**Hand-over after the customer visit: watertight modular inspection robot**

The customer inspects culverts, cable ducts and flooded cellars. People can't safely go in, and a failed robot now ends the day's work. They want a four-wheeled ground robot made of sealed units that plug together, so that a crew can swap a faulty unit on site with one hand tool. We expect to build 30 a year.

What it must do:

- Pass through an opening 420 mm wide and 240 mm high, and fit an 850 mm van shelf.
- Weigh no more than 18 kg empty. Two people lift it, one on each side.
- Carry 5 kg of instruments on top. Their frame stands on two M6 feet, 100 mm apart.
- Drive at 0.7 m/s or more, climb 25° slopes with the payload, and turn on the spot.
- Clear 45 mm of rubble. If it rolls over without its payload, it must drive away on its back.
- Run for 2 hours on a charge.
- Meet IP67, also for each unit when unplugged. No cable may run outside between units, where it would snag.
- Work in air of up to 40 °C.
- Show the operator the way ahead in the dark.
- Work on the customer's tether, which has one Ethernet pair and one pair for the operator's stop button. If that button opens, the tether breaks or power fails, the robot must stop and hold on the slope, without relying on software.

Our shop has CNC mills and lathes, sheet-metal work, welding and plastic printing. Regular suppliers cover castings, mouldings, extrusions, gears, grinding, heat treatment, surface finishes, rubber parts and circuit boards.

**Design reasoning**

## What the slope and the turn ask of a wheel

I size for 25.5 kg: a 20.5 kg robot, which is my estimate, and 5 kg of payload. On 25° the slope pulls with 25.5 × 9.81 × sin 25° = 106 N. At a tyre radius of 105 mm and over four wheels that is 2.8 N m each.

Turning on the spot is harder. The wheels stand 165 mm ahead of and behind the middle, and 157 mm to each side. Balancing side drag against drive puts about 0.72 of the tyre's grip into drive. At a friction of 1 that is 62.5 N × 0.72 × 0.105 m = 4.7 N m in the mean. The drive is therefore rated 5 N m and peaks at 7.5 N m.

## Skid steering, because the opening is narrow

Steered wheels would scrub less. But a wheel of 210 × 52 mm turned by 30° reaches 75 mm from its middle instead of 26 mm. With these wheel positions the robot would sweep 464 mm, and the opening is 420 mm. Four fixed wheels, each with its own motor, give 366 mm and need a moving seal only at each wheel shaft.

The tyres are bought 8.5 inch airless scooter tyres, so they can't puncture. They stand 20 mm above the lids, which lets the robot run upside down.

## Five units with the battery in the middle

The order is head, front drive, centre, rear drive, tail. A battery in the tail would be quicker to reach, but both drives' current, 2 × 10.3 A, would then cross one joint, and the connector's contacts carry 20 A. From the centre, no joint passes more than one drive's 10.3 A and the 2 A logic supply.

The pack has 18 cells, six in series and three in parallel: 21.6 V × 10.2 Ah = 220 Wh.

## Fitting two motors across one drive unit

A motor in line with each wheel needs no extra gears. Gearbox, motor and brake are 118 mm long, though, and the wheel shafts begin 76.5 mm from the middle. Even at the full 420 mm width that grows only to about 103 mm.

So the motors lie side by side, facing opposite ways, and each drives its wheel through a spur pair of 28 and 35 teeth, module 1. The centre distance is 31.5 mm, which leaves 21 mm between the 42 mm motors.

A 60 W motor at 3600 rpm gives 0.159 N m. Through 35:1 at 74 % and 1.25:1 at 97 % that makes 5.0 N m at the wheel. On the pack's voltage it turns at about 3100 rpm, so the wheel does 71 rpm, or 0.78 m/s.

At peak the teeth press with 7.5 / 0.0175 / cos 20° = 456 N, and the gearbox shaft is rated for 240 N. A doweled bridge carries the shaft's far end in a 6800 bearing. I estimate that the gearbox then keeps 206 N. That is close, and needs a test.

## A hub that goes in from outside

The wheel's middle overhangs the outer bearing by 37 mm, and the bearings are 28 mm apart. The outer one takes 65.5 / 28.1 = 2.3 times the wheel load, so it is the larger: a 6003, held between a shoulder and a circlip. The inner 6903 floats.

The wheel gear is 37 mm over its teeth and the hub bore is 38 mm. The whole hub is therefore built on the bench and pushed into mesh. The shaft is 420 stainless. Its land under the lip seal is hardened to 50 HRC and ground, because grit would score a soft one.

Each wheel slides onto a 22 mm hexagon. A slanted M5 set screw draws it home.

## Joints that pull themselves shut

Two 20 mm spigots, 111 mm apart, locate each joint, and a sealed connector sits between them. A stepped lock screw from below passes right through each spigot and lifts it 0.25 mm against disc springs, to 1.2 kN.

Less 0.3 kN for the face seal, the pair holds 2.1 kN × 27.5 mm, just over 57 N m, before the joint opens. When the robot is lifted by its middle, head and front drive load the joint with about 11 N m. Beyond 57 N m the joint hangs on the two pins.

Both connector halves have solid frames on O-rings, so an unplugged unit stays closed.

## Housings and the other made parts

Thirty robots a year don't justify a casting die, and welded sheet would need its sealing faces machined afterwards. The tubs and lids are milled from 6061 and anodised. Floors and end walls are 2 mm thick, and the sides, which carry hubs and grips, 2.5 mm. Inside corners are rounded to suit the cutters. Lid screws stand outside the O-ring, so their threads can't leak inward.

- **Gears:** 42CrMo4, hobbed, with hardened teeth.
- **Decks and head bracket:** laser-cut 5052 sheet, 1.5 mm thick; only the bracket is folded.
- **Side blocks and cell holders:** printed in PA12, which allows hollow shapes without tooling. Each side block is also a grip. Half the laden weight, 125 N, acts 52 mm out from the tub and pulls each lower M4 screw with about 67 N.

## Heat, leads and the stop loop

No cooling air passes through the housings, so heat leaves through metal. The computer's 5 W crosses a soft pad of 40 × 40 mm, squeezed to 6.5 mm, into the head bracket: 5 × 0.0065 / (3 × 0.0016) = 7 K. Each lamp board lies on a 4 mm web in its window port.

All leads run inside. Power, CAN, the enable line and the Ethernet pair pass through the joint connectors. The stop loop runs up the tether and back onto the enable line, where it cuts the motor bridges, brakes and motor supply directly. Spring-applied brakes hold 0.15 × 43.75, just over 6.5 N m, at each wheel.

## Assembly and service

Hubs and motors are built first. Motors go down onto dowels in the drive tubs, then the hubs go in from the sides. Connector plates, decks and boards follow. Lids close four of the units, and a screwed cover closes the tail. A test screw in each unit allows a vacuum test. Then the units plug together, and the wheels go on last.

On site, one 3 mm key frees any unit.

## Check against the brief

The model that follows doesn't yet contain the changes named here. Its release waits for the head's underside, the stop loop, the grips' load test and the buyer's answers on mass, on the tether and on rubble under the upturned robot.

- **Size:** met. 744 mm long over the tether cap, 366 mm wide, 210 mm high.
- **Mass:** missed. I estimate 20.5 kg against 18 kg; the milled housings and four braked motors are the price of sealing and holding. I see no cheap way to save 2.5 kg, so the buyer must say whether 10.3 kg for each of the two lifters is acceptable; if not, housings and drives have to be redesigned.
- **Lifting from both sides:** to be tested. Each hollow printed grip carries 125 N, and one that breaks drops the robot on someone's feet, so it must hold 4 × 125 = 500 N, as is usual for carrying handles. If it fails, it needs thicker walls, which add mass.
- **Payload, 5 kg on two M6 at 100 mm:** met. Each lid has two M6 threads, 9 mm deep and 2 × 50 = 100 mm apart, and each foot bears only 25 N.
- **Speed:** met by calculation, 0.78 m/s at the pack's nominal 21.6 V and rated torque. At the end of a charge, at 18 V, rated torque slows it to about 0.6 m/s, but I assume that level ground takes only a tenth of that torque. At (3600 − 3100) / (24 − 21.6) = 208 rpm per volt, the motor then turns at 208 × 18 = 3750 rpm unloaded and 2350 rpm at rated torque, so at about 3600 rpm on the level, or 0.9 m/s.
- **25° slope:** met on torque, 2.8 of 5 N m. Climbing and holding also take a friction of tan 25° = 0.47, which has to be tested on wet and slimy floors. Missed at a sharp ramp foot: above about 19° the head's belly touches first, and at 25° it fouls by some 19 mm. The head's underside must slope up toward the front until it clears a 25° ramp, which also moves the computer and the window ports; how far has to be worked out.
- **Turning on the spot:** met on rated torque up to a friction of about 0.9, since the front wheels carry more than the mean. Grippier ground uses peak torque.
- **Ground clearance:** met. 54 mm at the side blocks' tips, 65 mm under the tubs.
- **Driving on its back:** met on an even floor, with 20 mm under the lids. On higher rubble it grounds. Does the buyer need the 45 mm there too? The gaps above and below the tubs add up to only 85 mm, so that would take larger tyres or flatter housings, and in either case axles set higher in the tubs.
- **Two hours:** to be tested. 220 Wh at an assumed mean of 90 W gives 2.4 hours.
- **IP67, joined and unplugged:** to be tested, above all at the wheel seals. The lid recess has no drain, so water stands round the main switch, which is an IP68 part.
- **40 °C air:** to be tested, with long climbs, since the motors sit in closed tubs.
- **View in the dark:** not shown yet. One camera sits between two lamps of 120 lm each; the range is to be tested, and if it is too short, the lamps must be brighter.
- **Stop and hold:** holding is met by calculation, 6.5 against 2.8 N m. Stopping is open: if a torn tether's two stop wires touch, the loop stays closed. It needs a resistor at the button and a comparator in the robot that trips when the resistor is bypassed; neither is in the model yet. The robot can't drive without its tether.
- **Customer's tether:** open. The four-pin socket takes both pairs, but the head's adapter speaks 10BASE-T1L. Does the customer's end do so too?
- **Swap with one tool, no outside cables:** met. The 3 mm key turns both lock screws of each joint, and the leads cross inside, through the connectors.

design.py (build123d, millimetres) builds the pieces and their assembly, and ends with product, the parts list, where each made piece names the folder of its shop programs. Part 1 of 3:

FILE: design.py
"""Sfynx Modulo-1: a watertight skid-steer inspection robot of five plug-in modules. The head looks toward -x."""

import math

from build123d import *


# ---------------------------------------------------------------- tubs and lids (z = 0 at the axles)
AXLE = 105  # axles above the floor: the tyre's radius
SHORT, LONG, WIDE = 58.5, 73.5, 113.5  # half lengths of the two tub sizes, and their half width
FLAT, BEVEL, EDGE_R = 43.5, 15, 8  # half length of the flat top and bottom, height of the bevels, edge radius
BOTTOM, SPLIT, TOP = -40, 55, 85
FLANGE, FLANGE_T, FLANGE_R = 11.5, 5, 1
ROOT_R, FLARE_R = 2, 5  # blends at the foot of flanges and pads, and between them
SCREW_OUT, SCREW_PITCH, LONG_PITCH = 7.5, 30, 35  # lid screws: outside the wall, and their pitches
WALL, SIDE_WALL, ROOM_R, ROOM_BEVEL = 2, 2.5, 10, 14.3  # ends and floor; the sides, which carry hubs and grips
FLOOR = BOTTOM + WALL
RIB_Z, HEAD_RIBS, CENTRE_RIBS, DRIVE_RIBS = -30, (70, 82), (60, 82), (55, 75)  # two cross ribs carry what is inside: top, from, to
LID_ROOM_R, LID_BEVEL, CEILING = 8, 7, 76.5
GUTTER_X, GUTTER_L, GUTTERS = 40, 200, {SHORT: (6, 3), LONG: (8, 4)}  # they lighten the lids beside the tray: width, depth
LIP, LIP_PLAY, LIP_T = 2, 0.2, 1.3  # the lid's pilot
TRAY_L, TRAY_W, TRAY_CORNER, TRAY_DEEP, TRAY_R = 76, 168, 8, 6, 1.5  # recess in the lids
BOSS_Y, BOSS_D, BOSS_THREAD, UNDER_BOSS_D, UNDER_BOSS_Z = 50, 20, 9, 12, 71
LID_HOLE_Y, LID_HOLES, LID_THREAD = 94, (-35, -20, 15, 35), 5
HEAD_LID_HOLES = LID_HOLES[2:]
BUTTON_HOLE, BUTTON_SEAT = 19.2, (21.4, 0.75)  # panel hole of a 19 mm push button, and the seat of its O-ring
VENT_AT, VENT_D, VENT_HOLE = (89, -26.5), 16, 16.2  # the battery's relief valve, beside the centre tub's rear pad
PANELS, PANEL_Z, PANEL_DEEP, PANEL_CORNER = ((-42, 4), (8, 42)), (-23, 44), 0.8, 5  # sunk panels in the head's sides
GROOVE = {2: (2.7, 1.5), 1.5: (2, 1.15)}  # O-ring cord: groove width and depth, 25 % squeeze
PITCH = {2.5: 0.45, 3: 0.5, 4: 0.7, 5: 0.8, 6: 1}  # ISO metric coarse
CLEAR = {2.5: 2.9, 3: 3.4, 4: 4.5, 5: 5.5}
SUNK = {3: 6.8, 4: 9}  # countersinks for ISO 10642
LEAD_IN = 0.5

# ---------------------------------------------------------------- module joints (u across, v up, z out of the pad)
PORT_Z = 20.5  # height of plates, windows and tail
PLATE_R, PLATE_T, SPIGOT_U, PLATE_SCREW_R, PLATE_THREAD = 27.5, 5, 55.5, 22, 7.5
NOSE_L, NOSE_W, NOSE_R, NOSE_H, NOSE_EDGE, NOSE_PLAY, NOSE_ROOM = 72, 26, 10, 10, 2, 0.15, 10.5
CUP_WALL, CUP_DEEP, DSUB_BOSS_D = 2, 25.5, 7  # the spigot plate's cup round the nose, and the nose's own wall
WINDOW_OUT, PLATE_SEAL_OUT, FACE_SEAL_OUT = 2.3, 4.3, 2.6  # the pad's window and both seals, outside the nose
HEAD_ROOM_D, HEAD_ROOM = 6.5, 3.5  # counterbores that take the screw heads of both plates
SOCKET_D, SLEEVE_D, SLEEVE_L, SLEEVE_BORE, PLAY = 20, 25, 11, 11.5, 0.1
SPIGOT_L, SPIGOT_TIP = 15, 0.8
SPIGOT_PILOT, SPIGOT_PILOT_X, SPIGOT_PILOT_L = (16, 15, 4), 0.5, 4.5  # the pilot is off centre, so that the lock's holes can only face their screw
SPIGOT_BORE_D, SPIGOT_HOLE, SPIGOT_LIFT, SPIGOT_THREAD = 13, 6.2, 0.25, 9.3  # the lock screw lifts the spigot against its springs
SHOULDER, SHOULDER_HEAD, SHOULDER_THREAD = (6, 8), (10, 4.5), 8  # the spigot's screw stands on the pad
SPRINGS, SPRINGS_FREE = (6.2, 12.5, 4.4), 5.1  # six disc springs in three nested pairs, as locked and free
SPIGOT_FLOOR = SHOULDER[1] - SPRINGS[2] - PLATE_T - SPIGOT_LIFT
LOCK_AT, LOCK_LEAN, LOCK_THREAD, LOCK_THREAD_TO, LOCK_WAY = 11.25, 15, 6, 28, 6.2  # a stepped pin right across sleeve and spigot
LOCK_NEAR, LOCK_FAR, LOCK_PLAY = 4.8, 4, 0.05  # its two reamed holes
LOCK_TIP, LOCK_STEP, LOCK_HEAD, LOCK_RAMP, LOCK_KEY = -12.2, 2, 27, 2, (3, 3.5)  # places from the spigot's axis
TEST_U, TEST_IN = 14, 5.5  # vacuum test screw under the rear pad
DSUB_PITCH, DSUB_FLANGE, DSUB_SHELL, DSUB_BODY = 47.04, (55, 16.4, 2.5), (38.4, 8, 6.2), (36, 8.6, 3)  # IEC 60807, shell size B, layout 9W4, in a solid frame
DSUB_POWER, DSUB_SIGNALS, DSUB_CUPS, DSUB_MATED = (-14.6, -7.8, 7.8, 14.6), ((-2.8, 1.4), (0, 1.4), (2.8, 1.4), (-1.4, -1.4), (1.4, -1.4)), 5, 6.6
DSUB_RECESS, DSUB_CUT, DSUB_SEAL, DSUB_THREAD = (56, 17.4, 3), (36.6, 9.2, 2.5), (39.8, 12.4, 4.1), 6.5  # the O-ring lies in a groove in the frame's back
FEMALE_SEAT = PLATE_T + 5.2
MALE_SEAT = 2 * PLATE_T - FEMALE_SEAT - DSUB_MATED - 2 * DSUB_FLANGE[2]

# ---------------------------------------------------------------- head
PORT_PITCH, PORT_PAD_R, PORT_BORE = 65, 30, 33
GLASS_D, GLASS_T, GLASS_PLAY, GLASS_SEAL = 42, 4, 0.3, 36  # the glass floats on its O-ring
BEZEL_D, BEZEL_BORE, BEZEL_T, BEZEL_SCREW_R, BEZEL_SCREWS, BEZEL_THREAD = 56, 38, 2.5, 23.5, 8, 6.2
SHEET, BEND_R, STANDOFF_D = 1.5, 2, 4.2
STAND_X, STAND_END, STAND_W, STAND_TOP, STAND_SCREWS = -42, 33, 164, 44, (24, 76)  # the head's bracket
CAMERA, CAMERA_HOLES, CAMERA_WAY, LAMP_D, LAMP_HOLES, LAMP_WAY = 40, 34, 18, 31, 23, 12
LAMP_WEB, LAMP_PLUG_WAY, THERMAL_PAD = 4, 15, 0.5  # each lamp lies on a web in its port, through which the tub takes its heat
LAMP_SEAT = FLANGE + WALL - LAMP_WEB
COMPUTER, COMPUTER_AT, COMPUTER_HOLES = (56, 85), (0, -26), [(x, y) for x in (-24.5, 24.5) for y in (39, -19)]  # Raspberry Pi hole pattern
COMPUTER_CHIP, GAP_PAD = (0, 6), (40, 40, 7.5)  # a soft pad under the processor leads its heat through the bracket into the tub
ADAPTER, ADAPTER_U, ADAPTER_HOLES, ADAPTER_SOCKETS = (24, 40), 38, [(0, -16), (0, 16)], {"pair": (-7, 10, 6), "USB": (7, 9, 4)}  # the tether's Ethernet adapter

# ---------------------------------------------------------------- tail (x = 0 at its cover's face, z = 0 at its middle)
TAIL_L, TAIL_H, TAIL_FLAT, TAIL_DROP = 50, 87, 21.5, 9
TAIL_HOLE_X, TAIL_HOLES, TAIL_THREAD = 7, (-99, -69, 69, 99), 5
COVER_T, COVER_EDGE, COVER_SCREW_V, COVER_SIDE_SCREW, COVER_THREAD = 3, 0.8, 39, (105, 29), 8
TAIL_ROOM, TAIL_BACK, TAIL_PAD, TAIL_OPENING_R, REAR_SEAL_R, TAIL_POCKET = (205, 72, 13), 3, 8, 16.5, 18.5, 16
LEDGE, LEDGE_GAP, LEDGE_END, LOCK_NOTCH = 5, 0.05, 16, 7  # the cover's O-ring presses on this ledge, behind the notches for the lock screws
TAIL_WALL, UNDERCUT_W, UNDERCUT_R, UNDERCUTS = 2.2, 6.5, 20, 4  # steps that lighten the housing behind its ledge
PLUG_L, PLUG_PLAY, PLUG_SEAL_IN, COVER_WEB, COVER_WEB_U, LUG_R, BLIND_THREAD = 13, 0.3, 2.75, 8.5, 80, 15, 5.8  # the cover's loose plug, with a face seal in its end
REAR_PILOT, REAR_PANEL, REAR_POCKETS, STUD_L, STUD_THREAD = 4.5, 4, ((-26, (26, 28, 5)), (44, (34, 28, 5))), 6, 7
REAR_SOCKETS = {"charge": (0, 12, 18, 22), "tether": (-SPIGOT_U, 20, 25, 24)}  # place, thread, cap diameter, length
NUT_ROOM, REAR_TEST_U = 9, 44

# ---------------------------------------------------------------- wheel drive (z runs out along the axle from the robot's middle)
HUB_FACE, HUB_R, LOBE_AT, LOBE_R, LOBE_THREAD, HUB_BORE = 123.5, 29.5, 41, 9, 8, 38
RING_D, RING_T, RING_SCREW_R, RING_SCREWS, RING_THREAD, RING_BOSS_D, RING_END = 55, 4, 24, 8, 7, 39, 133.5
COLLAR_D, COLLAR_FROM, HEX_FROM, HEX_END, HEX_AF, HEX_CORNERS, PIN_HOLE_R, PIN_HOLE_D, PIN_HOLE_L = 29, 134, 137, 151.5, 22, 24.4, 9.8, 2, 4
BEARING_D, SMALL_RACE, SMALL_OD, SMALL_W, LARGE_RACE, LARGE_OD, LARGE_W = 17, 21.2, 30, 7, 22.8, 35, 10  # a 6903 that floats, and a 6003 by the wheel
INNER_BEARING, OUTER_BEARING, CARRIER_NECK, CARRIER_PILOT = 88, 114.6, 34, 12.5
SPACER_L, INNER_SPACER = OUTER_BEARING - INNER_BEARING - SMALL_W, (17.1, 20.5)
CIRCLIP_GROOVE, CIRCLIP_SLOT, CIRCLIP_T = 37, 1.6, 1.5  # DIN 472, 35 x 1.5
SEAL_D, SEAL_OD, SEAL_W, SEAL_LEAD = 22, LARGE_OD, 7, (19.6, 3.3)  # DIN 3760, and the lead-in of 20 degrees for its lip
SEAL_FROM = OUTER_BEARING + LARGE_W + CIRCLIP_SLOT
MODULE, GEAR_TEETH, PINION_TEETH, BACKLASH = 1, 35, 28, 0.08
GEAR_FROM, GEAR_W, GEAR_BORE, GEAR_HUB_D, GEAR_KEY, SHAFT_SHORT = 76, 8, 14, 25, (5, 10, 3, 2.3), 0.5  # key: DIN 6885 width, length, depths
PINION_FROM, PINION_W, PINION_HUB_D, PINION_HUB_L, PINION_KEY = 75.5, 9, 20, 7, (3, 16, 1.8, 1.4)
GEAR_NOSE, GEAR_WASHER = (INNER_SPACER[1], 1), (CLEAR[5], 18, 3)  # the nose bears on the inner ring alone; the washer bridges the gear's bore
SHAFT_THREAD = 12
MOTOR_X = MODULE * (GEAR_TEETH + PINION_TEETH) / 2
MOTOR_FACE, MOTOR_D, GEARBOX_L, MOTOR_L, MOTOR_PILOT, MOTOR_PCD, MOTOR_SHAFT, MOTOR_SHAFT_L = 66.5, 42, 42, 60, 25, 35, 10, 31
BRAKE_D, BRAKE_L = 34, 16
BRIDGE_BEARING, TINY_RACE, TINY_OD, TINY_W = 92, 12.9, 19, 5  # a 6800 beyond the pinion
BRIDGE_SEAT = TINY_OD - 0.02  # the outer ring is pressed in
BRIDGE_R, BRIDGE_W, BRIDGE_SPAN, BRIDGE_GAP, BRIDGE_H, BRIDGE_BORE = 12, 14, 48, 32, 24, 16.5
BRIDGE_SCREWS, BRIDGE_DOWELS, BRIDGE_DOWEL = [(-3, -20), (-3, 20)], [(3.5, -20), (3.5, 20)], (3, 8)
BRACKET_T, BRACKET_X, BRACKET_TOP, BRACKET_CORNER, BRACKET_WINDOW = 8, (-30, 55.5), 24.5, 4, (-6, 32, 34, 6)
FOOT_T, FOOT_L, FOOT_AT, FOOT_SCREWS, FOOT_DOWELS, RIB_THREAD, DOWEL_HOLE = 6.5, 11, 61, (-24, 4), (-10, 24), 6.7, 5
FOOT_DOWEL, DOWEL_TIGHT, DOWEL_LOOSE = (4, 10), 0.02, 0.05
MOTOR_CBORE, DECK_SCREW_X, DECK_THREAD = (7.5, 4.2), 24, 7.5
DECK_SCREW_Y = MOTOR_FACE + BRACKET_T / 2
DRIVE_DECK, DECK_CORNER = (72, 162), 4

# ---------------------------------------------------------------- wheel (z = 0 at its inner face)
TYRE_W, SHOULDER_R, TREAD_DEEP, CHEVRONS, TYRE_HOLES, TYRE_HOLE_R, TYRE_HOLE_D = 52, 96, 3, 28, 29, 85.5, 8
CHEVRON = ((13, 6.5), (1.5, 6.5), (-13, 16), (-13.5, 24), (-8, 18.5))  # one tread groove: round the tyre, from its middle
RIM_D, RIM_LIP, SEAT_D, BARREL_T = 148, 2, 134, 1.5  # the bead seat of an 8 1/2 x 2 tyre, ISO 5775 size 50-134
BEAD_STRETCH, BEAD_SQUEEZE = 1.5, 0.2
DISH_D, DISH_DEEP, DISH_R, RIM_WEB, RIM_BOSS_D, RIM_BOSS_Z = 103, 13, 2, 2, 38, 6.5
SOCKET_DEEP, SOCKET_CORNER, SOCKET_FLOOR, RIM_HUB_D = 14, 2.5, 3, 32
RIM_SCREW_R, RIM_SCREWS, RIM_THREAD, POST_R, POST_BLEND, POST_L = 57.5, 8, 10, 4, 5.4, 13
WHEEL_LOCK_Z, WHEEL_LOCK_LEAN, WHEEL_LOCK_FACET, WHEEL_LOCK_SEAT, WHEEL_LOCK_L = 13, 30, 7.75, (5.3, 3), 10  # a slanted set screw under the boss draws the wheel onto its hexagon
DISC_T, DISC_DISH_D, DISC_DISH, DISC_WEB, DISC_HOLE_R = 3.5, 84, 5.5, 2, 30
DISC_THREAD, DISC_BOSS_D, DISC_BOSS_L, DISC_PILOT_T = 4.5, 8, 5.5, 2  # the four threads are blind, so that the wheel stays dry inside
WHEEL_Y = HEX_END - SOCKET_DEEP - RIM_BOSS_Z

# ---------------------------------------------------------------- side blocks
BLOCK_T, BLOCK_TOP, BLOCK_GAP, ARCH_Z, ARCH_R, BLOCK_CORNER, BLOCK_TIP, BLOCK_EDGE = 38, 70, 5, -34.5, 120, 12, 4, 3
GRIP_WALL, GRIP_SILL, GRIP_DEEP, GRIP_CORNER = 9, 16, 22, 7
BLOCK_WALL, MOUNT_SOLID = 3, 13
MOUNT, MOUNT_Z, MOUNT_HOLES, MOUNT_SEAL_IN, HATCH, HATCH_T = (87, 57, 25, 6), 10, (70, 40), 3, (62, 33, 6), 2

# ---------------------------------------------------------------- battery and boards
CELL_D, CELL_L, CELL_PITCH, COLUMNS, ROWS, PACK_Z = 18.4, 65, 20, 6, 3, -2.5
HOLDER_GRIP, HOLDER_LIP, HOLDER_H, HOLDER_W, HOLDER_FOOT, HOLDER_POST, HOLDER_SCREW = 9, 1.5, 61, 136, 80, 63.5, 75
STRIP_W, STRIP_T, POLE_T, STRIP_BEND, STRIP_TAB = 8, 0.2, 0.4, CELL_PITCH + 6, 12  # each strip ends in a tab that stands out from the pack
SHELF_W, CELL_BUTTON, CELL_RING, PACK_TAPE = 10, (6.6, 1.2), (7.5, 17.5, 0.25), (120, 50, 0.25)
HOLDER_X = CELL_L / 2 - HOLDER_GRIP / 2 - 1
PACK_TOP = PACK_Z + HOLDER_H / 2
PACK_DECK = (62, -104, 69)  # width, from, to
PCB, STANDOFF = 1.6, 8
MOTOR_BOARD, MOTOR_BOARD_HOLES = (70, 136), [(x, y) for x in (-30, 30) for y in (-63, 63)] + [(-30, -25), (30, 25), (-30, 25), (30, -25)]
MAIN_BOARD, MAIN_BOARD_Y, MAIN_BOARD_HOLES = (66, 90), -59, [(x, y) for x in (-25, 25) for y in (-39, 40)]
BMS, BMS_Y, BMS_HOLES = (58, 42), 37, [(x, y) for x in (-25, 25) for y in (-17, 17)]
BMS_SOCKETS = {"pack": (15, 7, 16, 8.2, 12), "load": (-15, -7, 16, 8.2, 12), "taps": (8, -16, 20, 5.8, 7), "thermistor": (-10, 16, 7.4, 5.8, 7)}  # XT60 and JST XH: place and size
HEAD_BOARD, HEAD_BOARD_AT, HEAD_BOARD_HOLES = (62, 50), (1, 45), [(x, y) for x in (-26, 26) for y in (-20, 20)]
TAIL_BOARD, TAIL_BOARD_U, TAIL_BOARD_HOLES = (56, 48), 44, [(x, y) for x in (-22, 22) for y in (-8, 8)]
# sockets on the boards
MOTOR_SOCKETS = {"front power": (-28, 11), "rear power": (28, 11), "front bus": (-28, -9), "rear bus": (28, -9), "left phases": (0, 61), "right phases": (0, -61), "left hall": (17, 62), "right hall": (-17, -62),
                 "left brake": (-15, 62), "right brake": (15, -62)}
MAIN_SOCKETS = {"battery": (0, -38), "front power": (-17, 35), "rear power": (17, 35), "front bus": (-17, 14), "rear bus": (17, 14), "button": (0, -3)}
HEAD_SOCKETS = {"bus": (26, 0), "5 V": (-14, -20), "data": (10, -20), "pair": (17, 20), "left lamp": (-26, 0), "right lamp": (-11, 20)}
TAIL_SOCKETS = {"bus": (12, 18), "charge": (-16, -18), "tether": (-16, 18)}
XT30_PITCH, XT60_PITCH = 5, 7.2
PACK_VOLTS, CHARGE_VOLTS = 21.6, 25.2
PEAK_AMPS, BRAKE_AMPS, LOGIC_AMPS, LAMP_AMPS, CHARGE_AMPS = 5, 0.15, 2, 0.08, 2  # each motor, each brake, the logic rail, each lamp, the charger

# ---------------------------------------------------------------- where the modules stand
DRIVE_X = SHORT + LONG + 2 * (FLANGE + PLATE_T)  # half the wheelbase
HEAD_X, FRONT_X, CENTRE_X, REAR_X = -2 * DRIVE_X, -DRIVE_X, 0, DRIVE_X
TAIL_X = REAR_X + LONG + FLANGE + 2 * PLATE_T

UP, DOWN = (Align.CENTER, Align.CENTER, Align.MIN), (Align.CENTER, Align.CENTER, Align.MAX)


# ================================================================ patterns and faces
def ring_of(radius, count, start=0):
    return [(radius * math.cos(a), radius * math.sin(a)) for a in (math.radians(start + k * 360 / count) for k in range(count))]


def corners(x, y):
    return [(i * x, j * y) for i in (-1, 1) for j in (-1, 1)]


def row(count, pitch):
    return [(k - (count - 1) / 2) * pitch for k in range(count)]


def lid_screws(half):
    """24 round each lid; the long lids have one on each corner."""
    ends = [(x, s * (WIDE + SCREW_OUT)) for s in (-1, 1) for x in row(4, SCREW_PITCH)]
    if half == SHORT:
        return ends + [(s * (half + SCREW_OUT), y) for s in (-1, 1) for y in row(8, SCREW_PITCH)]
    out = (EDGE_R + SCREW_OUT) / math.sqrt(2) - EDGE_R
    return ends + [(s * (half + SCREW_OUT), y) for s in (-1, 1) for y in row(6, LONG_PITCH)] + corners(half + out, WIDE + out)


PLATE_SCREWS = [(u, s * PLATE_SCREW_R) for s in (-1, 1) for u in row(5, SPIGOT_U / 2)] + corners(SPIGOT_U + PLATE_SCREW_R * math.cos(math.radians(30)), PLATE_SCREW_R / 2)
SPIGOTS = [(-SPIGOT_U, 0), (SPIGOT_U, 0)]
DSUB_SCREWS = [(-DSUB_PITCH / 2, 0), (DSUB_PITCH / 2, 0)]
PORTS = [(u, 0) for u in row(3, PORT_PITCH)]
COVER_SCREWS = [(u, s * COVER_SCREW_V) for s in (-1, 1) for u in row(6, SCREW_PITCH)] + corners(*COVER_SIDE_SCREW)
LOBES = ring_of(LOBE_AT, 3, 90)
MOUNT_SCREWS = [(x, MOUNT_Z + z) for x, z in corners(MOUNT_HOLES[0] / 2, MOUNT_HOLES[1] / 2)]
MOTOR_SCREWS = ring_of(MOTOR_PCD / 2, 4, 45)
CELLS = [(y, z) for y in row(COLUMNS, CELL_PITCH) for z in row(ROWS, CELL_PITCH)]
CAMERA_POSTS = corners(CAMERA_HOLES / 2, CAMERA_HOLES / 2)
CAMERA_PORT, LAMP_PORTS, LAMP_SCREWS = PORTS[1], PORTS[::-2], ring_of(LAMP_HOLES / 2, 2)
BASE_POSTS = [(at[0] + x, at[1] + y) for at, holes in ((COMPUTER_AT, COMPUTER_HOLES), (HEAD_BOARD_AT, HEAD_BOARD_HOLES)) for x, y in holes]
PACK_POSTS = [(x, at + y) for at, holes in ((MAIN_BOARD_Y, MAIN_BOARD_HOLES), (BMS_Y, BMS_HOLES)) for x, y in holes]
TAIL_POSTS = [(TAIL_BOARD_U + u, v) for u, v in TAIL_BOARD_HOLES]
LOCK_WAYS = [(s * math.sin(math.radians(LOCK_LEAN)), -math.cos(math.radians(LOCK_LEAN))) for s in (-1, 1)]  # from each spigot to its screw
SPIGOT_PLACES = [Pos(u, v) * Rot(0, 0, s * LOCK_LEAN - 90) for (u, v), s in zip(SPIGOTS, (-1, 1))]  # x toward the screw
WHEEL_LOCK = Location((0, -HEX_AF / 2, WHEEL_LOCK_Z), (90 + WHEEL_LOCK_LEAN, 0, 0))  # on the socket's lowest flat; z points out along the screw
ADAPTER_POSTS = [(ADAPTER_U + u, v) for u, v in ADAPTER_HOLES]


def end_face(way, at, z=PORT_Z):
    """A face that looks forward (-1) or back (1), with y up."""
    return Plane((way * at, 0, z), x_dir=(0, way, 0), z_dir=(way, 0, 0))


def side_face(way, at=0):
    """A face that looks left (-1) or right (1), with y up."""
    return Plane((0, way * at, 0), x_dir=(-way, 0, 0), z_dir=(0, way, 0))


def lock_axes(z, out):
    """A place on each lock screw's axis, so far out from its spigot's; z points away from the spigot."""
    return [Plane((u + out * du, out * dv, z), x_dir=(0, 0, 1), z_dir=(du, dv, 0)).location for (u, _), (du, dv) in zip(SPIGOTS, LOCK_WAYS)]


def grown(size, by):
    return size[0] + 2 * by, size[1] + 2 * by, size[2] + by


def round_nose(by):
    return grown((NOSE_L, NOSE_W, NOSE_R), by)


def round_tub(half, by):
    return grown((2 * half, 2 * WIDE, EDGE_R), by)


def round_room(half, by=0):
    """Outline of a tub's room, moved in by so much; the corners keep their radius."""
    return 2 * (half - WALL - by), 2 * (WIDE - SIDE_WALL - by), ROOM_R


def oblong(radius):
    return 2 * (SPIGOT_U + radius), 2 * radius, radius


# ================================================================ sketches and features that recur
def rounded(size, inside=None):
    """A rounded rectangle or a slot, (length, width, corner radius); less a second one."""
    with BuildSketch() as outline:
        for (length, width, radius), mode in ((size, Mode.ADD), (inside, Mode.SUBTRACT))[:2 if inside else 1]:
            if width - 2 * radius < 1e-6:
                SlotOverall(length, width, mode=mode)
            else:
                RectangleRounded(length, width, radius, mode=mode)
    return outline.sketch


def section(*points):
    """Half the section of a round piece: (radius, z) points."""
    with BuildSketch(Plane.XZ) as half:
        with BuildLine():
            Polyline(*points, close=True)
        make_face()
    return half.sketch


def drilled(d, depth):
    Cylinder(d / 2, depth, align=DOWN, mode=Mode.SUBTRACT)


def tapped(d, depth):
    """A blind thread, with two pitches of tap drill beyond it."""
    drilled(d, depth)
    drilled(d - PITCH[d], depth + 2 * PITCH[d])


def bored(d, depth, lead=LEAD_IN):
    drilled(d, depth)
    Cone(d / 2, d / 2 + lead, lead, align=DOWN, mode=Mode.SUBTRACT)


def countersunk(d, depth):
    bored(CLEAR[d], depth, (SUNK[d] - CLEAR[d]) / 2)


def seal_groove(face, size, cord=1.5):
    width, depth = GROOVE[cord]
    extrude(face * rounded(grown(size, width / 2), grown(size, -width / 2)), -depth, mode=Mode.SUBTRACT)


def rim_at(piece, z, radius):
    """The round edges of that radius at that height."""
    return [e for e in piece.edges().filter_by(GeomType.CIRCLE) if abs(e.radius - radius) < 1e-4 and abs(e.arc_center.Z - z) < 1e-4]


def level(piece, z):
    """The edges that lie at that height."""
    return ShapeList(e for e in piece.edges() if all(abs(e.position_at(t).Z - z) < 1e-4 for t in (0, 0.4, 1)))


def hull_profile(half, rim, crown, rise, slope):
    """Side view of a tub, a lid or their rooms, from rim to rim: slope is the bevel's run for each mm of rise."""
    knee = crown - math.copysign(rise, crown - rim)
    right = [(half, rim), (half, knee), (half - rise * slope, crown)]
    return right + [(-x, z) for x, z in reversed(right)]


def slope_of(half):
    return (half - FLAT) / BEVEL


def hull(profile, y0, y1, radius, crisp=False):
    """That profile from y0 to y1, with all edges but the rim's rounded; crisp leaves the crown's two creases sharp."""
    rim, crown = profile[0][1], profile[2][1]
    with BuildPart() as body:
        with BuildSketch(Plane.XZ.offset(-y1)):
            with BuildLine():
                Polyline(*profile, close=True)
            make_face()
        extrude(amount=y1 - y0, dir=(0, -1, 0))
        fillet(body.edges() - level(body, rim) - (level(body, crown).filter_by(Axis.Y) if crisp else []), radius)
    return body.part


def tub_rooms(half, ribs):
    """The room down to the ribs, and the three bays beside them: (profile, y0, y1)."""
    inside, slope = WIDE - SIDE_WALL, slope_of(half)
    upper = hull_profile(half - WALL, SPLIT, RIB_Z, ROOM_BEVEL - (RIB_Z - FLOOR), slope)
    lower = hull_profile(half - WALL, 0, FLOOR, ROOM_BEVEL, slope)
    return [(upper, -inside, inside), (lower, -ribs[0], ribs[0]), (lower, ribs[1], inside), (lower, -inside, -ribs[1])]


def lid_room(half):
    length, width, _ = round_room(half, LIP_PLAY + LIP_T)
    return hull_profile(length / 2, SPLIT - LIP, CEILING, LID_BEVEL, slope_of(half)), -width / 2, width / 2


def gutters(half):
    width = GUTTERS[half][0]
    return [Pos(s * (GUTTER_X + width / 2), 0) * Rot(0, 0, 90) * rounded((GUTTER_L, width, width / 2)) for s in (-1, 1)]


def pad_outline(reach, radius):
    """A pad that hangs from the flange, round below about two points at its middle height."""
    under = SPLIT - FLANGE_T - PORT_Z
    with BuildSketch() as pad:
        SlotCenterToCenter(2 * reach, 2 * radius)
        Rectangle(2 * (reach + radius), under + 1, align=(Align.CENTER, Align.MIN))
        with Locations((0, under)):
            Rectangle(2 * (reach + radius + FLARE_R + 1), FLANGE_T, align=(Align.CENTER, Align.MIN))
        fillet([v for v in pad.vertices() if abs(v.Y - under) < 1e-4 and abs(v.X) < reach + radius + 0.1], FLARE_R)
    return pad.sketch


def hub_outline():
    """The three-lobed boss round an axle; its upper lobe runs into the flange."""
    under = SPLIT - FLANGE_T
    with BuildSketch() as boss:
        Circle(HUB_R)
        with PolarLocations(LOBE_AT / 2, 2, 210, 240):
            SlotCenterToCenter(LOBE_AT, 2 * LOBE_R)
        Rectangle(2 * LOBE_R, under, align=(Align.CENTER, Align.MIN))
        with Locations((0, under)):
            Rectangle(2 * HUB_R, FLANGE_T, align=(Align.CENTER, Align.MIN))
        nooks = [v for v in boss.vertices() if abs(math.hypot(v.X, v.Y) - HUB_R) < 1e-4 and abs(v.Y) > 0.1]
        fillet(nooks + [v for v in boss.vertices() if abs(v.Y - under) < 1e-4 and abs(v.X) < LOBE_R + 0.1], FLARE_R)
    return boss.sketch


def joint_face(face, through, thread=PLATE_THREAD):
    """What either plate needs of its pad: a window for the leads, a seal round it and fourteen threads."""
    extrude(face * rounded(round_nose(WINDOW_OUT)), -through, mode=Mode.SUBTRACT)
    seal_groove(face, round_nose(PLATE_SEAL_OUT))
    with Locations(face), Locations(*PLATE_SCREWS):
        tapped(3, thread)


def socket_face(face, through, thread=PLATE_THREAD):
    joint_face(face, through, thread)
    with Locations(face), Locations(*SPIGOTS):
        bored(SLEEVE_D, SLEEVE_BORE)
    with Locations(face), Locations(*lock_axes(PLATE_T - LOCK_AT, LOCK_THREAD_TO)):
        drilled(LOCK_THREAD, LOCK_THREAD_TO - SOCKET_D / 2)


def spigot_face(face, through):
    joint_face(face, through)
    with Locations(face), Locations(*SPIGOTS):
        tapped(5, SPIGOT_THREAD)
    with Locations(face), Locations(Location((TEST_U, -PLATE_R, -TEST_IN), (90, 0, 0))):
        drilled(4, PLATE_R - NOSE_W / 2)


# ================================================================ housings
def tub(half, ribs, front_pad, hubs=False):
    """What the three tubs share: body, flange, pads, room, lid seal and the spigot face at the back."""
    with BuildPart() as body:
        add(hull(hull_profile(half, SPLIT, BOTTOM, BEVEL, slope_of(half)), -WIDE, WIDE, EDGE_R))
        extrude(Plane.XY.offset(SPLIT) * rounded(round_tub(half, FLANGE)), -FLANGE_T)
        for way, pad in ((-1, front_pad), (1, (SPIGOT_U, PLATE_R))):
            extrude(end_face(way, half) * pad_outline(*pad), FLANGE)
        for way in (-1, 1) if hubs else ():
            extrude(side_face(way, WIDE) * hub_outline(), HUB_FACE - WIDE)
        under = min((f for f in body.faces().filter_by(Axis.Y) if abs(f.center().Y + WIDE) < 1e-4), key=lambda f: -f.area)
        fillet(level(under, SPLIT - FLANGE_T)[0], ROOT_R)  # runs on all round the tub
        for room in tub_rooms(half, ribs):
            add(hull(*room, ROOM_R), mode=Mode.SUBTRACT)
        seal_groove(Plane.XY.offset(SPLIT), round_tub(half, 0.5), 2)
        with Locations((0, 0, SPLIT)), Locations(*lid_screws(half)):
            tapped(3, FLANGE_T + 1.5)
        spigot_face(end_face(1, half + FLANGE), FLANGE + WALL)
    return body.part


def side_panels(way):
    return [Pos(-way * (x0 + x1) / 2, sum(PANEL_Z) / 2) * rounded((x1 - x0, PANEL_Z[1] - PANEL_Z[0], PANEL_CORNER)) for x0, x1 in PANELS]


def make_head_tub():
    face = end_face(-1, SHORT + FLANGE)
    with BuildPart() as head:
        add(tub(SHORT, HEAD_RIBS, (PORT_PITCH, PORT_PAD_R)))
        with Locations(face), Locations(CAMERA_PORT):
            drilled(PORT_BORE, FLANGE + WALL)
        with Locations(face.offset(-LAMP_SEAT)), Locations(*LAMP_PORTS):
            drilled(LAMP_PLUG_WAY, LAMP_WEB)
            with Locations(*LAMP_SCREWS):
                drilled(2.5, LAMP_WEB)
        with Locations(face), Locations(*PORTS):
            drilled(PORT_BORE, LAMP_SEAT)
            drilled(GLASS_D + GLASS_PLAY, GLASS_T + GLASS_PLAY)
            with PolarLocations(BEZEL_SCREW_R, BEZEL_SCREWS):
                tapped(2.5, BEZEL_THREAD)
        with BuildSketch(face.offset(-GLASS_T)):
            with Locations(*PORTS):
                Circle((GLASS_SEAL + 1.5 + GROOVE[1.5][0]) / 2)
                Circle((GLASS_SEAL + 1.5 - GROOVE[1.5][0]) / 2, mode=Mode.SUBTRACT)
        extrude(amount=-GROOVE[1.5][1], mode=Mode.SUBTRACT)
        for way in (-1, 1):
            for panel in side_panels(way):
                extrude(side_face(way, WIDE) * panel, -PANEL_DEEP, mode=Mode.SUBTRACT)
        with Locations((0, 0, RIB_Z)), Locations(*corners(*STAND_SCREWS)):
            tapped(4, RIB_THREAD)
    return head.part


def make_centre_tub():
    with BuildPart() as centre:
        add(tub(SHORT, CENTRE_RIBS, (SPIGOT_U, PLATE_R)))
        socket_face(end_face(-1, SHORT + FLANGE), FLANGE + WALL)
        with Locations(side_face(-1, WIDE), side_face(1, WIDE)), Locations(*MOUNT_SCREWS):
            drilled(CLEAR[4], SIDE_WALL)
        with Locations(end_face(1, SHORT)), Locations(VENT_AT):
            drilled(VENT_HOLE, WALL)
        with Locations((0, 0, RIB_Z)), Locations(*corners(HOLDER_X, HOLDER_SCREW)):
            tapped(4, RIB_THREAD)
    return centre.part


def make_drive_tub():
    with BuildPart() as drive:
        add(tub(LONG, DRIVE_RIBS, (SPIGOT_U, PLATE_R), hubs=True))
        socket_face(end_face(-1, LONG + FLANGE), FLANGE + WALL)
        with Locations(side_face(-1, HUB_FACE), side_face(1, HUB_FACE)):
            drilled(HUB_BORE + 2 * GROOVE[1.5][0], GROOVE[1.5][1])
            with Locations((0, 0, -GROOVE[1.5][1])):
                bored(HUB_BORE, HUB_FACE - WIDE + SIDE_WALL, 0.3)
            with PolarLocations(RING_SCREW_R, RING_SCREWS):
                tapped(3, RING_THREAD)
            with Locations(*LOBES):
                tapped(5, LOBE_THREAD)
        with Locations((0, 0, RIB_Z)), PolarLocations(0, 2):
            with Locations(*[(x, -FOOT_AT) for x in FOOT_SCREWS]):
                tapped(4, RIB_THREAD)
            with Locations(*[(x, -FOOT_AT) for x in FOOT_DOWELS]):
                drilled(FOOT_DOWEL[0] - DOWEL_TIGHT, DOWEL_HOLE + 0.5)
                drilled(FOOT_DOWEL[0] - 0.2, DOWEL_HOLE + 1.5)
    return drive.part


def lid(half, holes):
    deck = SPLIT + FLANGE_T
    with BuildPart() as cover:
        add(hull(hull_profile(half, SPLIT, TOP, BEVEL, slope_of(half)), -WIDE, WIDE, EDGE_R, crisp=half == LONG))
        extrude(Plane.XY.offset(SPLIT) * rounded(round_tub(half, FLANGE)), FLANGE_T)
        flange = cover.faces().filter_by(Axis.Z).filter_by_position(Axis.Z, deck - 0.1, deck + 0.1)[0]
        fillet(flange.inner_wires()[0].edges(), ROOT_R)
        fillet([e for e in level(cover, deck) if abs(e.center().Y) > WIDE + FLANGE - 0.1], FLANGE_R)
        extrude(Plane.XY.offset(SPLIT) * rounded(grown(round_room(half), -LIP_PLAY)), -LIP)
        chamfer(level(cover, SPLIT - LIP), LEAD_IN)
        with BuildSketch(Plane.XY.offset(TOP)):
            RectangleRounded(TRAY_L, TRAY_W, TRAY_CORNER)
            with Locations((0, -BOSS_Y), (0, BOSS_Y)):
                Circle(BOSS_D / 2, mode=Mode.SUBTRACT)
        extrude(amount=-TRAY_DEEP, mode=Mode.SUBTRACT)
        fillet(level(cover, TOP - TRAY_DEEP), TRAY_R)
        fillet([e for e in level(cover, TOP) if abs(e.center().X) < TRAY_L / 2 + 0.1 and abs(e.center().Y) < TRAY_W / 2 + 0.1], TRAY_R)
        add(hull(*lid_room(half), LID_ROOM_R), mode=Mode.SUBTRACT)
        for gutter in gutters(half):
            extrude(Plane.XY.offset(CEILING + GUTTERS[half][1]) * gutter, -LID_BEVEL, mode=Mode.SUBTRACT)
        with Locations((0, -BOSS_Y, UNDER_BOSS_Z), (0, BOSS_Y, UNDER_BOSS_Z)):
            Cylinder(UNDER_BOSS_D / 2, CEILING - UNDER_BOSS_Z, align=UP)
        with Locations((0, -BOSS_Y, TOP), (0, BOSS_Y, TOP)):
            tapped(6, BOSS_THREAD)
        with Locations(*[(x, s * LID_HOLE_Y, TOP) for x in holes for s in (-1, 1)]):
            tapped(4, LID_THREAD)
        with Locations((0, 0, deck)), Locations(*lid_screws(half)):
            drilled(CLEAR[3], FLANGE_T)
    return cover.part


def make_head_lid():
    return lid(SHORT, HEAD_LID_HOLES)


def make_drive_lid():
    return lid(LONG, LID_HOLES)


def make_centre_lid():
    with BuildPart() as cover:
        add(lid(SHORT, LID_HOLES))
        with Locations((0, 0, TOP)):
            drilled(BUTTON_HOLE, TOP - CEILING)
            drilled(BUTTON_SEAT[0], TRAY_DEEP + BUTTON_SEAT[1])
    return cover.part


def tail_undercuts():
    """(outline, far end) of each step behind the ledge; they follow the housing's slopes."""
    ends = [LEDGE_END + (k + 1) * UNDERCUT_W for k in range(UNDERCUTS)]
    return [((2 * (WIDE - TAIL_WALL), TAIL_H - 2 * (TAIL_WALL + TAIL_DROP * (x - TAIL_FLAT) / (TAIL_L - TAIL_FLAT)), UNDERCUT_R), x) for x in ends]


def tail_pockets():
    """In the floor, at both ends of the rear plate's pad."""
    length, width, _ = grown(TAIL_ROOM, -LEDGE)
    return [Pos(s * (length - TAIL_POCKET) / 2, 0) * Rot(0, 0, 90) * rounded((width, TAIL_POCKET, TAIL_POCKET / 2)) for s in (-1, 1)]


def make_tail_housing():
    front, back = end_face(-1, -COVER_T, 0), end_face(1, TAIL_L, 0)
    upper = [(COVER_T, TAIL_H / 2), (TAIL_FLAT, TAIL_H / 2), (TAIL_L, TAIL_H / 2 - TAIL_DROP)]
    with BuildPart() as housing:
        with BuildSketch(Plane.XZ):
            with BuildLine():
                Polyline(*upper, *[(x, -z) for x, z in reversed(upper)], close=True)
            make_face()
        extrude(amount=WIDE, both=True)
        extrude(front * rounded(TAIL_ROOM), COVER_T - PLUG_L - LEDGE_GAP, mode=Mode.SUBTRACT)
        chamfer(housing.faces().sort_by(Axis.X)[0].inner_wires()[0].edges(), LEAD_IN)
        extrude(front * rounded(grown(TAIL_ROOM, -LEDGE)), COVER_T + TAIL_PAD - TAIL_L, mode=Mode.SUBTRACT)
        for outline, x in tail_undercuts():
            extrude(end_face(-1, -x, 0) * rounded(outline), UNDERCUT_W, mode=Mode.SUBTRACT)
        for pocket in tail_pockets():
            extrude(end_face(1, TAIL_L - TAIL_BACK, 0) * pocket, TAIL_BACK - TAIL_PAD, mode=Mode.SUBTRACT)
        extrude(back * rounded(oblong(TAIL_OPENING_R)), -TAIL_PAD, mode=Mode.SUBTRACT)
        seal_groove(back, oblong(REAR_SEAL_R))
        with Locations(back), Locations(*PLATE_SCREWS):
            tapped(3, BLIND_THREAD)
        with Locations(front), Locations(*COVER_SCREWS):
            tapped(3, COVER_THREAD)
        with Locations(*[(TAIL_HOLE_X, y, TAIL_H / 2) for y in TAIL_HOLES]):
            tapped(3, TAIL_THREAD)
        with Locations(end_face(-1, 0, 0)), Locations(*lock_axes(PLATE_T - LOCK_AT, LOCK_THREAD_TO)):
            Box(LOCK_NOTCH, LOCK_NOTCH, TAIL_H / 2, align=UP, mode=Mode.SUBTRACT)
    return housing.part


def cover_pocket(beyond=0):
    """What is milled out of the tail cover's plug: all but its rim and a lug round each sleeve; or only its two ends."""
    length, width, _ = room = grown(TAIL_ROOM, -LEDGE)
    with BuildSketch() as pocket:
        RectangleRounded(*room)
        if beyond:
            Rectangle(2 * beyond, TAIL_H, mode=Mode.SUBTRACT)
            fillet([v for v in pocket.vertices() if abs(abs(v.X) - beyond) < 1e-4], 4.5)
        else:
            with Locations(*[(u, -width / 2) for u, _ in SPIGOTS]):
                SlotCenterToCenter(width, 2 * LUG_R, rotation=90, mode=Mode.SUBTRACT)
            fillet([v for v in pocket.vertices() if abs(v.Y + width / 2) < 1e-4 and abs(v.X) < SPIGOT_U + LUG_R + 0.1], 4.5)
    return pocket.sketch


def make_tail_cover():
    with BuildPart() as cover:
        Box(2 * WIDE, TAIL_H, COVER_T, align=DOWN)
        chamfer(level(cover, 0), COVER_EDGE)
        extrude(rounded(grown(TAIL_ROOM, -PLUG_PLAY)), -PLUG_L)
        chamfer(level(cover, -PLUG_L), 0.3)
        seal_groove(-Plane.XY.offset(-PLUG_L), grown(TAIL_ROOM, -PLUG_SEAL_IN), 2)
        extrude(Plane.XY.offset(-PLUG_L) * cover_pocket(), PLUG_L - COVER_WEB, mode=Mode.SUBTRACT)
        extrude(Plane.XY.offset(-PLUG_L) * cover_pocket(COVER_WEB_U), PLUG_L - COVER_T, mode=Mode.SUBTRACT)
        socket_face(Plane.XY, COVER_WEB, BLIND_THREAD)
        with Locations(*lock_axes(PLATE_T - LOCK_AT, LOCK_THREAD_TO)):
            Cylinder(LOCK_WAY / 2, TAIL_H / 2 - LOCK_THREAD_TO, align=UP, mode=Mode.SUBTRACT)
        with Locations(*COVER_SCREWS):
            countersunk(3, COVER_T)
    return cover.part


# ================================================================ module joints
def dsub_seat(z, floor):
    """Recess, cut-out and two threads for a D-sub of shell size B."""
    seat = Plane.XY.offset(z)
    extrude(seat * rounded(DSUB_RECESS), NOSE_H, mode=Mode.SUBTRACT)
    extrude(seat * rounded(DSUB_CUT), floor - z, mode=Mode.SUBTRACT)
    with Locations(seat), Locations(*DSUB_SCREWS):
        tapped(3, DSUB_THREAD)


def nose_hollow():
    with BuildSketch() as hollow:
        RectangleRounded(*round_nose(-CUP_WALL))
        with Locations(*DSUB_SCREWS):
            Circle(DSUB_BOSS_D / 2, mode=Mode.SUBTRACT)
    return hollow.sketch


def make_socket_plate():
    with BuildPart() as plate:
        extrude(rounded(oblong(PLATE_R)), PLATE_T)
        chamfer(level(plate, PLATE_T), LEAD_IN)
        extrude(rounded(round_nose(0)), PLATE_T + NOSE_H)
        fillet(level(plate, PLATE_T + NOSE_H), NOSE_EDGE)
        with Locations(*SPIGOTS):
            Cylinder((SLEEVE_D - PLAY) / 2, SLEEVE_L, align=DOWN)
        chamfer(level(plate, -SLEEVE_L), LEAD_IN)
        with Locations((0, 0, PLATE_T)):
            with Locations(*SPIGOTS):
                bored(SOCKET_D, PLATE_T + SLEEVE_L)
            with Locations(*PLATE_SCREWS):
                drilled(CLEAR[3], PLATE_T)
        with Locations(*lock_axes(PLATE_T - LOCK_AT, SLEEVE_D / 2)):
            drilled(CLEAR[5], SLEEVE_D / 4)
            drilled(LOCK_FAR, SLEEVE_D)
        extrude(nose_hollow(), FEMALE_SEAT - CUP_WALL, mode=Mode.SUBTRACT)
        dsub_seat(FEMALE_SEAT, 0)
    return plate.part


CUP_STEPS = ((round_nose(NOSE_PLAY + CUP_WALL), PLATE_T - NOSE_ROOM - CUP_WALL), (grown(DSUB_RECESS, CUP_WALL), MALE_SEAT - CUP_WALL))  # outline, and where it ends


def spigot_pilot(play=0):
    return Pos(SPIGOT_PILOT_X, 0) * rounded(grown(SPIGOT_PILOT, -play))


def make_spigot_plate():
    face, floor = Plane.XY.offset(PLATE_T), PLATE_T - CUP_DEEP
    with BuildPart() as plate:
        extrude(rounded(oblong(PLATE_R)), PLATE_T)
        chamfer(level(plate, PLATE_T), LEAD_IN)
        extrude(rounded(CUP_STEPS[0][0]), CUP_STEPS[0][1])
        chamfer(level(plate, CUP_STEPS[0][1]), LEAD_IN)
        extrude(rounded(CUP_STEPS[1][0]), CUP_STEPS[1][1])
        with Locations(*DSUB_SCREWS):
            Cylinder(DSUB_BOSS_D / 2, -floor, align=DOWN)
        extrude(face * rounded(round_nose(NOSE_PLAY)), -NOSE_ROOM, mode=Mode.SUBTRACT)
        chamfer(plate.faces().sort_by(Axis.Z)[-1].inner_wires()[0].edges(), LEAD_IN)
        seal_groove(face, round_nose(FACE_SEAL_OUT))
        for place in SPIGOT_PLACES:
            extrude(place * spigot_pilot(), PLATE_T, mode=Mode.SUBTRACT)
        with Locations(face), Locations(*PLATE_SCREWS):
            drilled(CLEAR[3], PLATE_T)
            drilled(HEAD_ROOM_D, HEAD_ROOM)
        dsub_seat(MALE_SEAT, floor)
    return plate.part


def make_spigot():
    r = (SOCKET_D - PLAY) / 2
    with BuildPart() as spigot:
        Cylinder(r, SPIGOT_L, align=UP)
        chamfer(level(spigot, SPIGOT_L), SPIGOT_TIP)
        extrude(spigot_pilot(PLAY / 2), -SPIGOT_PILOT_L)
        chamfer(level(spigot, -SPIGOT_PILOT_L), LEAD_IN)
        with Locations((0, 0, SPIGOT_L)):
            drilled(SPIGOT_HOLE, SPIGOT_L + SPIGOT_PILOT_L)
            drilled(SPIGOT_BORE_D, SPIGOT_L - SPIGOT_FLOOR)
        with Locations(Location((r, 0, LOCK_AT - SPIGOT_LIFT), (0, 90, 0))):
            drilled(LOCK_NEAR, r)
            drilled(LOCK_FAR, 2 * r)
    return spigot.part


def lock_profile():
    """(diameter, z) from the tip to the thread: the nose, and the ramp that lifts the spigot."""
    near, far, seat = LOCK_NEAR - LOCK_PLAY, LOCK_FAR - LOCK_PLAY, SLEEVE_D / 2
    return [(far - 0.7, LOCK_TIP), (far, LOCK_TIP + 0.6), (far, LOCK_STEP), (near, LOCK_STEP + LOCK_RAMP), (near, seat), (LOCK_THREAD, seat)]


def make_lock_screw():
    """z = 0 on the spigot's axis; the thread's end seats on the sleeve."""
    with BuildPart() as screw:
        revolve(section((0, LOCK_TIP), *[(d / 2, z) for d, z in lock_profile()], (LOCK_THREAD / 2, LOCK_HEAD), (0, LOCK_HEAD)), Axis.Z)
        chamfer(level(screw, LOCK_HEAD), LEAD_IN)
        key_socket(LOCK_HEAD, *LOCK_KEY)
        with Locations((0, 0, LOCK_HEAD)):
            drilled(LOCK_KEY[0], LOCK_KEY[1] + 1)  # room for the broach's chips
    return screw.part


def make_rear_plate():
    with BuildPart() as plate:
        extrude(rounded(oblong(PLATE_R)), PLATE_T)
        chamfer(level(plate, PLATE_T), LEAD_IN)
        extrude(rounded(oblong(TAIL_OPENING_R - NOSE_PLAY)), -REAR_PILOT)
        chamfer(level(plate, -REAR_PILOT), LEAD_IN)
        for u, pocket in REAR_POCKETS:
            extrude(Pos(u, 0) * rounded(pocket), -REAR_PILOT, mode=Mode.SUBTRACT)
        with Locations((0, 0, PLATE_T)), Locations(*PLATE_SCREWS):
            drilled(CLEAR[3], PLATE_T)
        for u, thread, _, _ in REAR_SOCKETS.values():
            with Locations((u, 0, PLATE_T)):
                drilled(thread + 0.2, PLATE_T)
            with Locations((u, 0, PLATE_T - REAR_PANEL)):
                drilled(thread + NUT_ROOM, PLATE_T - REAR_PANEL + REAR_PILOT)
        with Locations((REAR_TEST_U, 0, PLATE_T)):
            drilled(4, PLATE_T + REAR_PILOT)
        with Locations(*[Location((u, v, -REAR_PILOT), (180, 0, 0)) for u, v in TAIL_POSTS]):
            tapped(3, STUD_THREAD)
    return plate.part

def make_bezel():
    with BuildPart() as bezel:
        Cylinder(BEZEL_D / 2, BEZEL_T, align=UP)
        chamfer(level(bezel, BEZEL_T), LEAD_IN)
        with Locations((0, 0, BEZEL_T)):
            bored(BEZEL_BORE, BEZEL_T, 2 * LEAD_IN)
            with PolarLocations(BEZEL_SCREW_R, BEZEL_SCREWS):
                drilled(CLEAR[2.5], BEZEL_T)
    return bezel.part


# ================================================================ wheel drive
def make_bearing_carrier():
    """z = 0 at the face that bears on the tub."""
    end, top, r, neck = INNER_BEARING - HUB_FACE, RING_END - HUB_FACE, (HUB_BORE - PLAY / 2) / 2, CARRIER_NECK / 2
    with BuildPart() as carrier:
        revolve(section((0, end), (neck, end), (neck, neck - r - CARRIER_PILOT), (r, -CARRIER_PILOT), (r, 0), (RING_D / 2, 0), (RING_D / 2, RING_T), (RING_BOSS_D / 2, RING_T),
                        (RING_BOSS_D / 2, top), (0, top)), Axis.Z)
        chamfer(level(carrier, end) + level(carrier, top) + rim_at(carrier, RING_T, RING_D / 2), LEAD_IN)
        with Locations((0, 0, top)):
            bored(LARGE_OD, RING_END - OUTER_BEARING)
        with Locations(Location((0, 0, end), (180, 0, 0))):
            bored(SMALL_OD, top - end)
        with Locations((0, 0, SEAL_FROM - HUB_FACE)):
            drilled(CIRCLIP_GROOVE, CIRCLIP_SLOT)
        with Locations((0, 0, RING_T)), PolarLocations(RING_SCREW_R, RING_SCREWS):
            drilled(CLEAR[3], RING_T)
    return carrier.part


SHAFT_END = GEAR_FROM + SHAFT_SHORT
GEAR_SEAT = GEAR_BORE - 0.03
KEY_AT = SHAFT_END + 1 + GEAR_KEY[1] / 2
SHAFT_LOCK = Pos(0, 0, WHEEL_Y - SHAFT_END) * WHEEL_LOCK


def shaft_seats():
    """(diameter, z) along the ground seats of gear, bearings and seal, each with its lead-in."""
    points, start = [], 0
    for d, lead, end in ((GEAR_SEAT, None, INNER_BEARING + SHAFT_SHORT), (BEARING_D, None, OUTER_BEARING + LARGE_W), (SEAL_D, SEAL_LEAD, COLLAR_FROM)):
        tip, length = lead or (d - 2 * LEAD_IN, LEAD_IN)
        points += [(tip, start), (d, start + length), (d, start := end - SHAFT_END)]
    return points


def make_wheel_shaft():
    """z = 0 at its inner end."""
    length, (width, key_l, key_deep, _) = HEX_END - SHAFT_END, GEAR_KEY
    with BuildPart() as shaft:
        revolve(section((0, 0), *[(d / 2, z) for d, z in shaft_seats()], *[(d / 2, z - SHAFT_END) for d, z in
                        ((COLLAR_D, COLLAR_FROM), (COLLAR_D, HEX_FROM), (HEX_CORNERS, HEX_FROM), (HEX_CORNERS, HEX_END), (0, HEX_END))]), Axis.Z)
        chamfer(level(shaft, length) + rim_at(shaft, HEX_FROM - SHAFT_END, COLLAR_D / 2), LEAD_IN)
        with BuildSketch(Plane.XY.offset(length)):
            Circle(COLLAR_D / 2)
            RegularPolygon((HEX_AF - PLAY) / 2, 6, major_radius=False, mode=Mode.SUBTRACT)
        extrude(amount=HEX_FROM - HEX_END, mode=Mode.SUBTRACT)
        with BuildSketch(Plane.YZ.offset(GEAR_SEAT / 2 - key_deep)):
            with Locations((0, KEY_AT - SHAFT_END)):
                SlotOverall(key_l, width, rotation=90)
        extrude(amount=key_deep, mode=Mode.SUBTRACT)
        with Locations((0, 0, length)):
            bored(PIN_HOLE_D, PIN_HOLE_L)  # centre hole, for grinding
            with PolarLocations(PIN_HOLE_R, 2):
                drilled(PIN_HOLE_D, PIN_HOLE_L)  # for a pin spanner
        with Locations(SHAFT_LOCK * Pos(0, 0, WHEEL_LOCK_SEAT[1])):
            drilled(WHEEL_LOCK_SEAT[0], 2 * WHEEL_LOCK_SEAT[1])
        with Locations(Rot(180, 0, 0)):
            tapped(5, SHAFT_THREAD)
    return shaft.part


def spacer(size, length=SPACER_L):
    with BuildPart() as sleeve:
        Cylinder(size[1] / 2, length, align=UP)
        with Locations((0, 0, length)):
            drilled(size[0], length)
    return sleeve.part


def make_inner_spacer():
    return spacer(INNER_SPACER)


def spur_outline(teeth):
    """Involute teeth of 20 degrees, one of them on +x."""
    pitch = MODULE * teeth / 2
    base, root, tip = pitch * math.cos(math.radians(20)), pitch - 1.25 * MODULE, pitch + MODULE
    involute = lambda r: math.tan(a := math.acos(min(base / r, 1))) - a
    half = lambda r: (math.pi * MODULE / 2 - BACKLASH) / (2 * pitch) + involute(pitch) - involute(r)
    at = lambda r, a: (r * math.cos(a), r * math.sin(a))
    step = 2 * math.pi / teeth
    with BuildSketch() as wheel:
        with BuildLine():
            for k in range(teeth):
                for side in (-1, 1):
                    ThreePointArc(*[at(r, k * step + side * half(r)) for r in (root, pitch, tip)])
                ThreePointArc(*[at(tip, k * step + s * half(tip)) for s in (-1, 0, 1)])
                ThreePointArc(at(root, k * step + half(root)), at(root, (k + 0.5) * step), at(root, (k + 1) * step - half(root)))
        make_face()
    return wheel.sketch


def spur_gear(teeth, width, hub_d, length, bore, key, nose=None):
    with BuildPart() as gear:
        extrude(spur_outline(teeth), width)
        Cylinder(hub_d / 2, length - (nose[1] if nose else 0), align=UP)
        if nose:
            Cylinder(nose[0] / 2, length, align=UP)
        chamfer(level(gear, length), 0.3)
        with Locations((0, 0, length), Rot(180, 0, 0)):
            bored(bore, length, 0.3)
        Box(bore / 2 + key[3], key[0], length, align=(Align.MIN, Align.CENTER, Align.MIN), mode=Mode.SUBTRACT)  # DIN 6885 keyway
    return gear.part


def make_wheel_gear():
    return spur_gear(GEAR_TEETH, GEAR_W, GEAR_HUB_D, INNER_BEARING - GEAR_FROM, GEAR_BORE, GEAR_KEY, GEAR_NOSE)


def make_gear_washer():
    return spacer(GEAR_WASHER[:2], GEAR_WASHER[2])


PINION_SCREW = Location((0, PINION_HUB_D / 2, PINION_W + PINION_HUB_L / 2), (-90, 0, 0))


def make_pinion():
    with BuildPart() as pinion:
        add(spur_gear(PINION_TEETH, PINION_W, PINION_HUB_D, PINION_W + PINION_HUB_L, MOTOR_SHAFT, PINION_KEY))
        with Locations(PINION_SCREW):
            drilled(4, PINION_HUB_D / 2)
    return pinion.part


def bracket_outline():
    with BuildSketch() as outline:
        with Locations((BRACKET_X[0], RIB_Z)):
            Rectangle(BRACKET_X[1] - BRACKET_X[0], BRACKET_TOP - RIB_Z, align=Align.MIN)
        fillet(outline.vertices().group_by(Axis.Y)[-1], BRACKET_CORNER)
        chamfer(outline.vertices().group_by(Axis.Y)[0].sort_by(Axis.X)[-1], BRACKET_CORNER)
    return outline.sketch


def make_motor_bracket():
    """z = 0 at the motor's face; the wheel's axle runs through the origin."""
    x1, (window_x, *window) = BRACKET_X[1], BRACKET_WINDOW
    with BuildPart() as bracket:
        extrude(Plane.XY.offset(-FOOT_L) * bracket_outline(), FOOT_L + BRACKET_T)
        with Locations((0, RIB_Z + FOOT_T)):
            Box(4 * x1, 2 * x1, FOOT_L, align=(Align.CENTER, Align.MIN, Align.MAX), mode=Mode.SUBTRACT)
        extrude(Pos(window_x, 0) * rounded(window), BRACKET_T, mode=Mode.SUBTRACT)
        with Locations(Location((MOTOR_X, 0, 0), (180, 0, 0))):
            bored(MOTOR_PILOT, BRACKET_T)
        with Locations((MOTOR_X, 0, BRACKET_T)), Locations(*MOTOR_SCREWS):
            drilled(CLEAR[4], BRACKET_T)
            drilled(*MOTOR_CBORE)
        with Locations((MOTOR_X, 0, BRACKET_T)):
            with Locations(*BRIDGE_SCREWS):
                drilled(3, BRACKET_T)
            with Locations(*BRIDGE_DOWELS):
                drilled(BRIDGE_DOWEL[0] - DOWEL_TIGHT, BRACKET_T)
        for places, d in ((FOOT_SCREWS, CLEAR[4]), (FOOT_DOWELS, FOOT_DOWEL[0] + DOWEL_LOOSE)):
            with Locations(*[Location((x, RIB_Z + FOOT_T, FOOT_AT - MOTOR_FACE), (-90, 0, 0)) for x in places]):
                drilled(d, FOOT_T)
        with Locations(*[Location((x, BRACKET_TOP, BRACKET_T / 2), (-90, 0, 0)) for x in row(2, 2 * DECK_SCREW_X)]):
            tapped(3, DECK_THREAD)
    return bracket.part


BRIDGE_UNDER = BRIDGE_BEARING - MOTOR_FACE - BRACKET_T


def bridge_outline():
    with BuildSketch() as outline:
        RectangleRounded(BRIDGE_W, BRIDGE_SPAN, 2)
        Circle(BRIDGE_R)
        fillet([v for v in outline.vertices() if abs(abs(v.X) - BRIDGE_W / 2) < 1e-4 and abs(v.Y) < BRIDGE_R], 4.5)
    return outline.sketch


def make_pinion_bridge():
    """It straddles the pinion and carries the far end of the gearbox's shaft; z = 0 at its feet."""
    with BuildPart() as bridge:
        extrude(bridge_outline(), BRIDGE_H)
        Box(BRIDGE_SPAN, BRIDGE_GAP, BRIDGE_UNDER, align=UP, mode=Mode.SUBTRACT)
        with Locations(Location((0, 0, BRIDGE_UNDER), (180, 0, 0))):
            bored(BRIDGE_SEAT, TINY_W, 0.3)
        with Locations((0, 0, BRIDGE_H)):
            drilled(BRIDGE_BORE, BRIDGE_H)
            with Locations(*BRIDGE_SCREWS):
                drilled(CLEAR[3], BRIDGE_H)
        with Locations(Rot(180, 0, 0)), Locations(*BRIDGE_DOWELS):
            drilled(BRIDGE_DOWEL[0] + DOWEL_LOOSE, DOWEL_HOLE)
            drilled(BRIDGE_DOWEL[0] - 0.2, DOWEL_HOLE + 1)
    return bridge.part
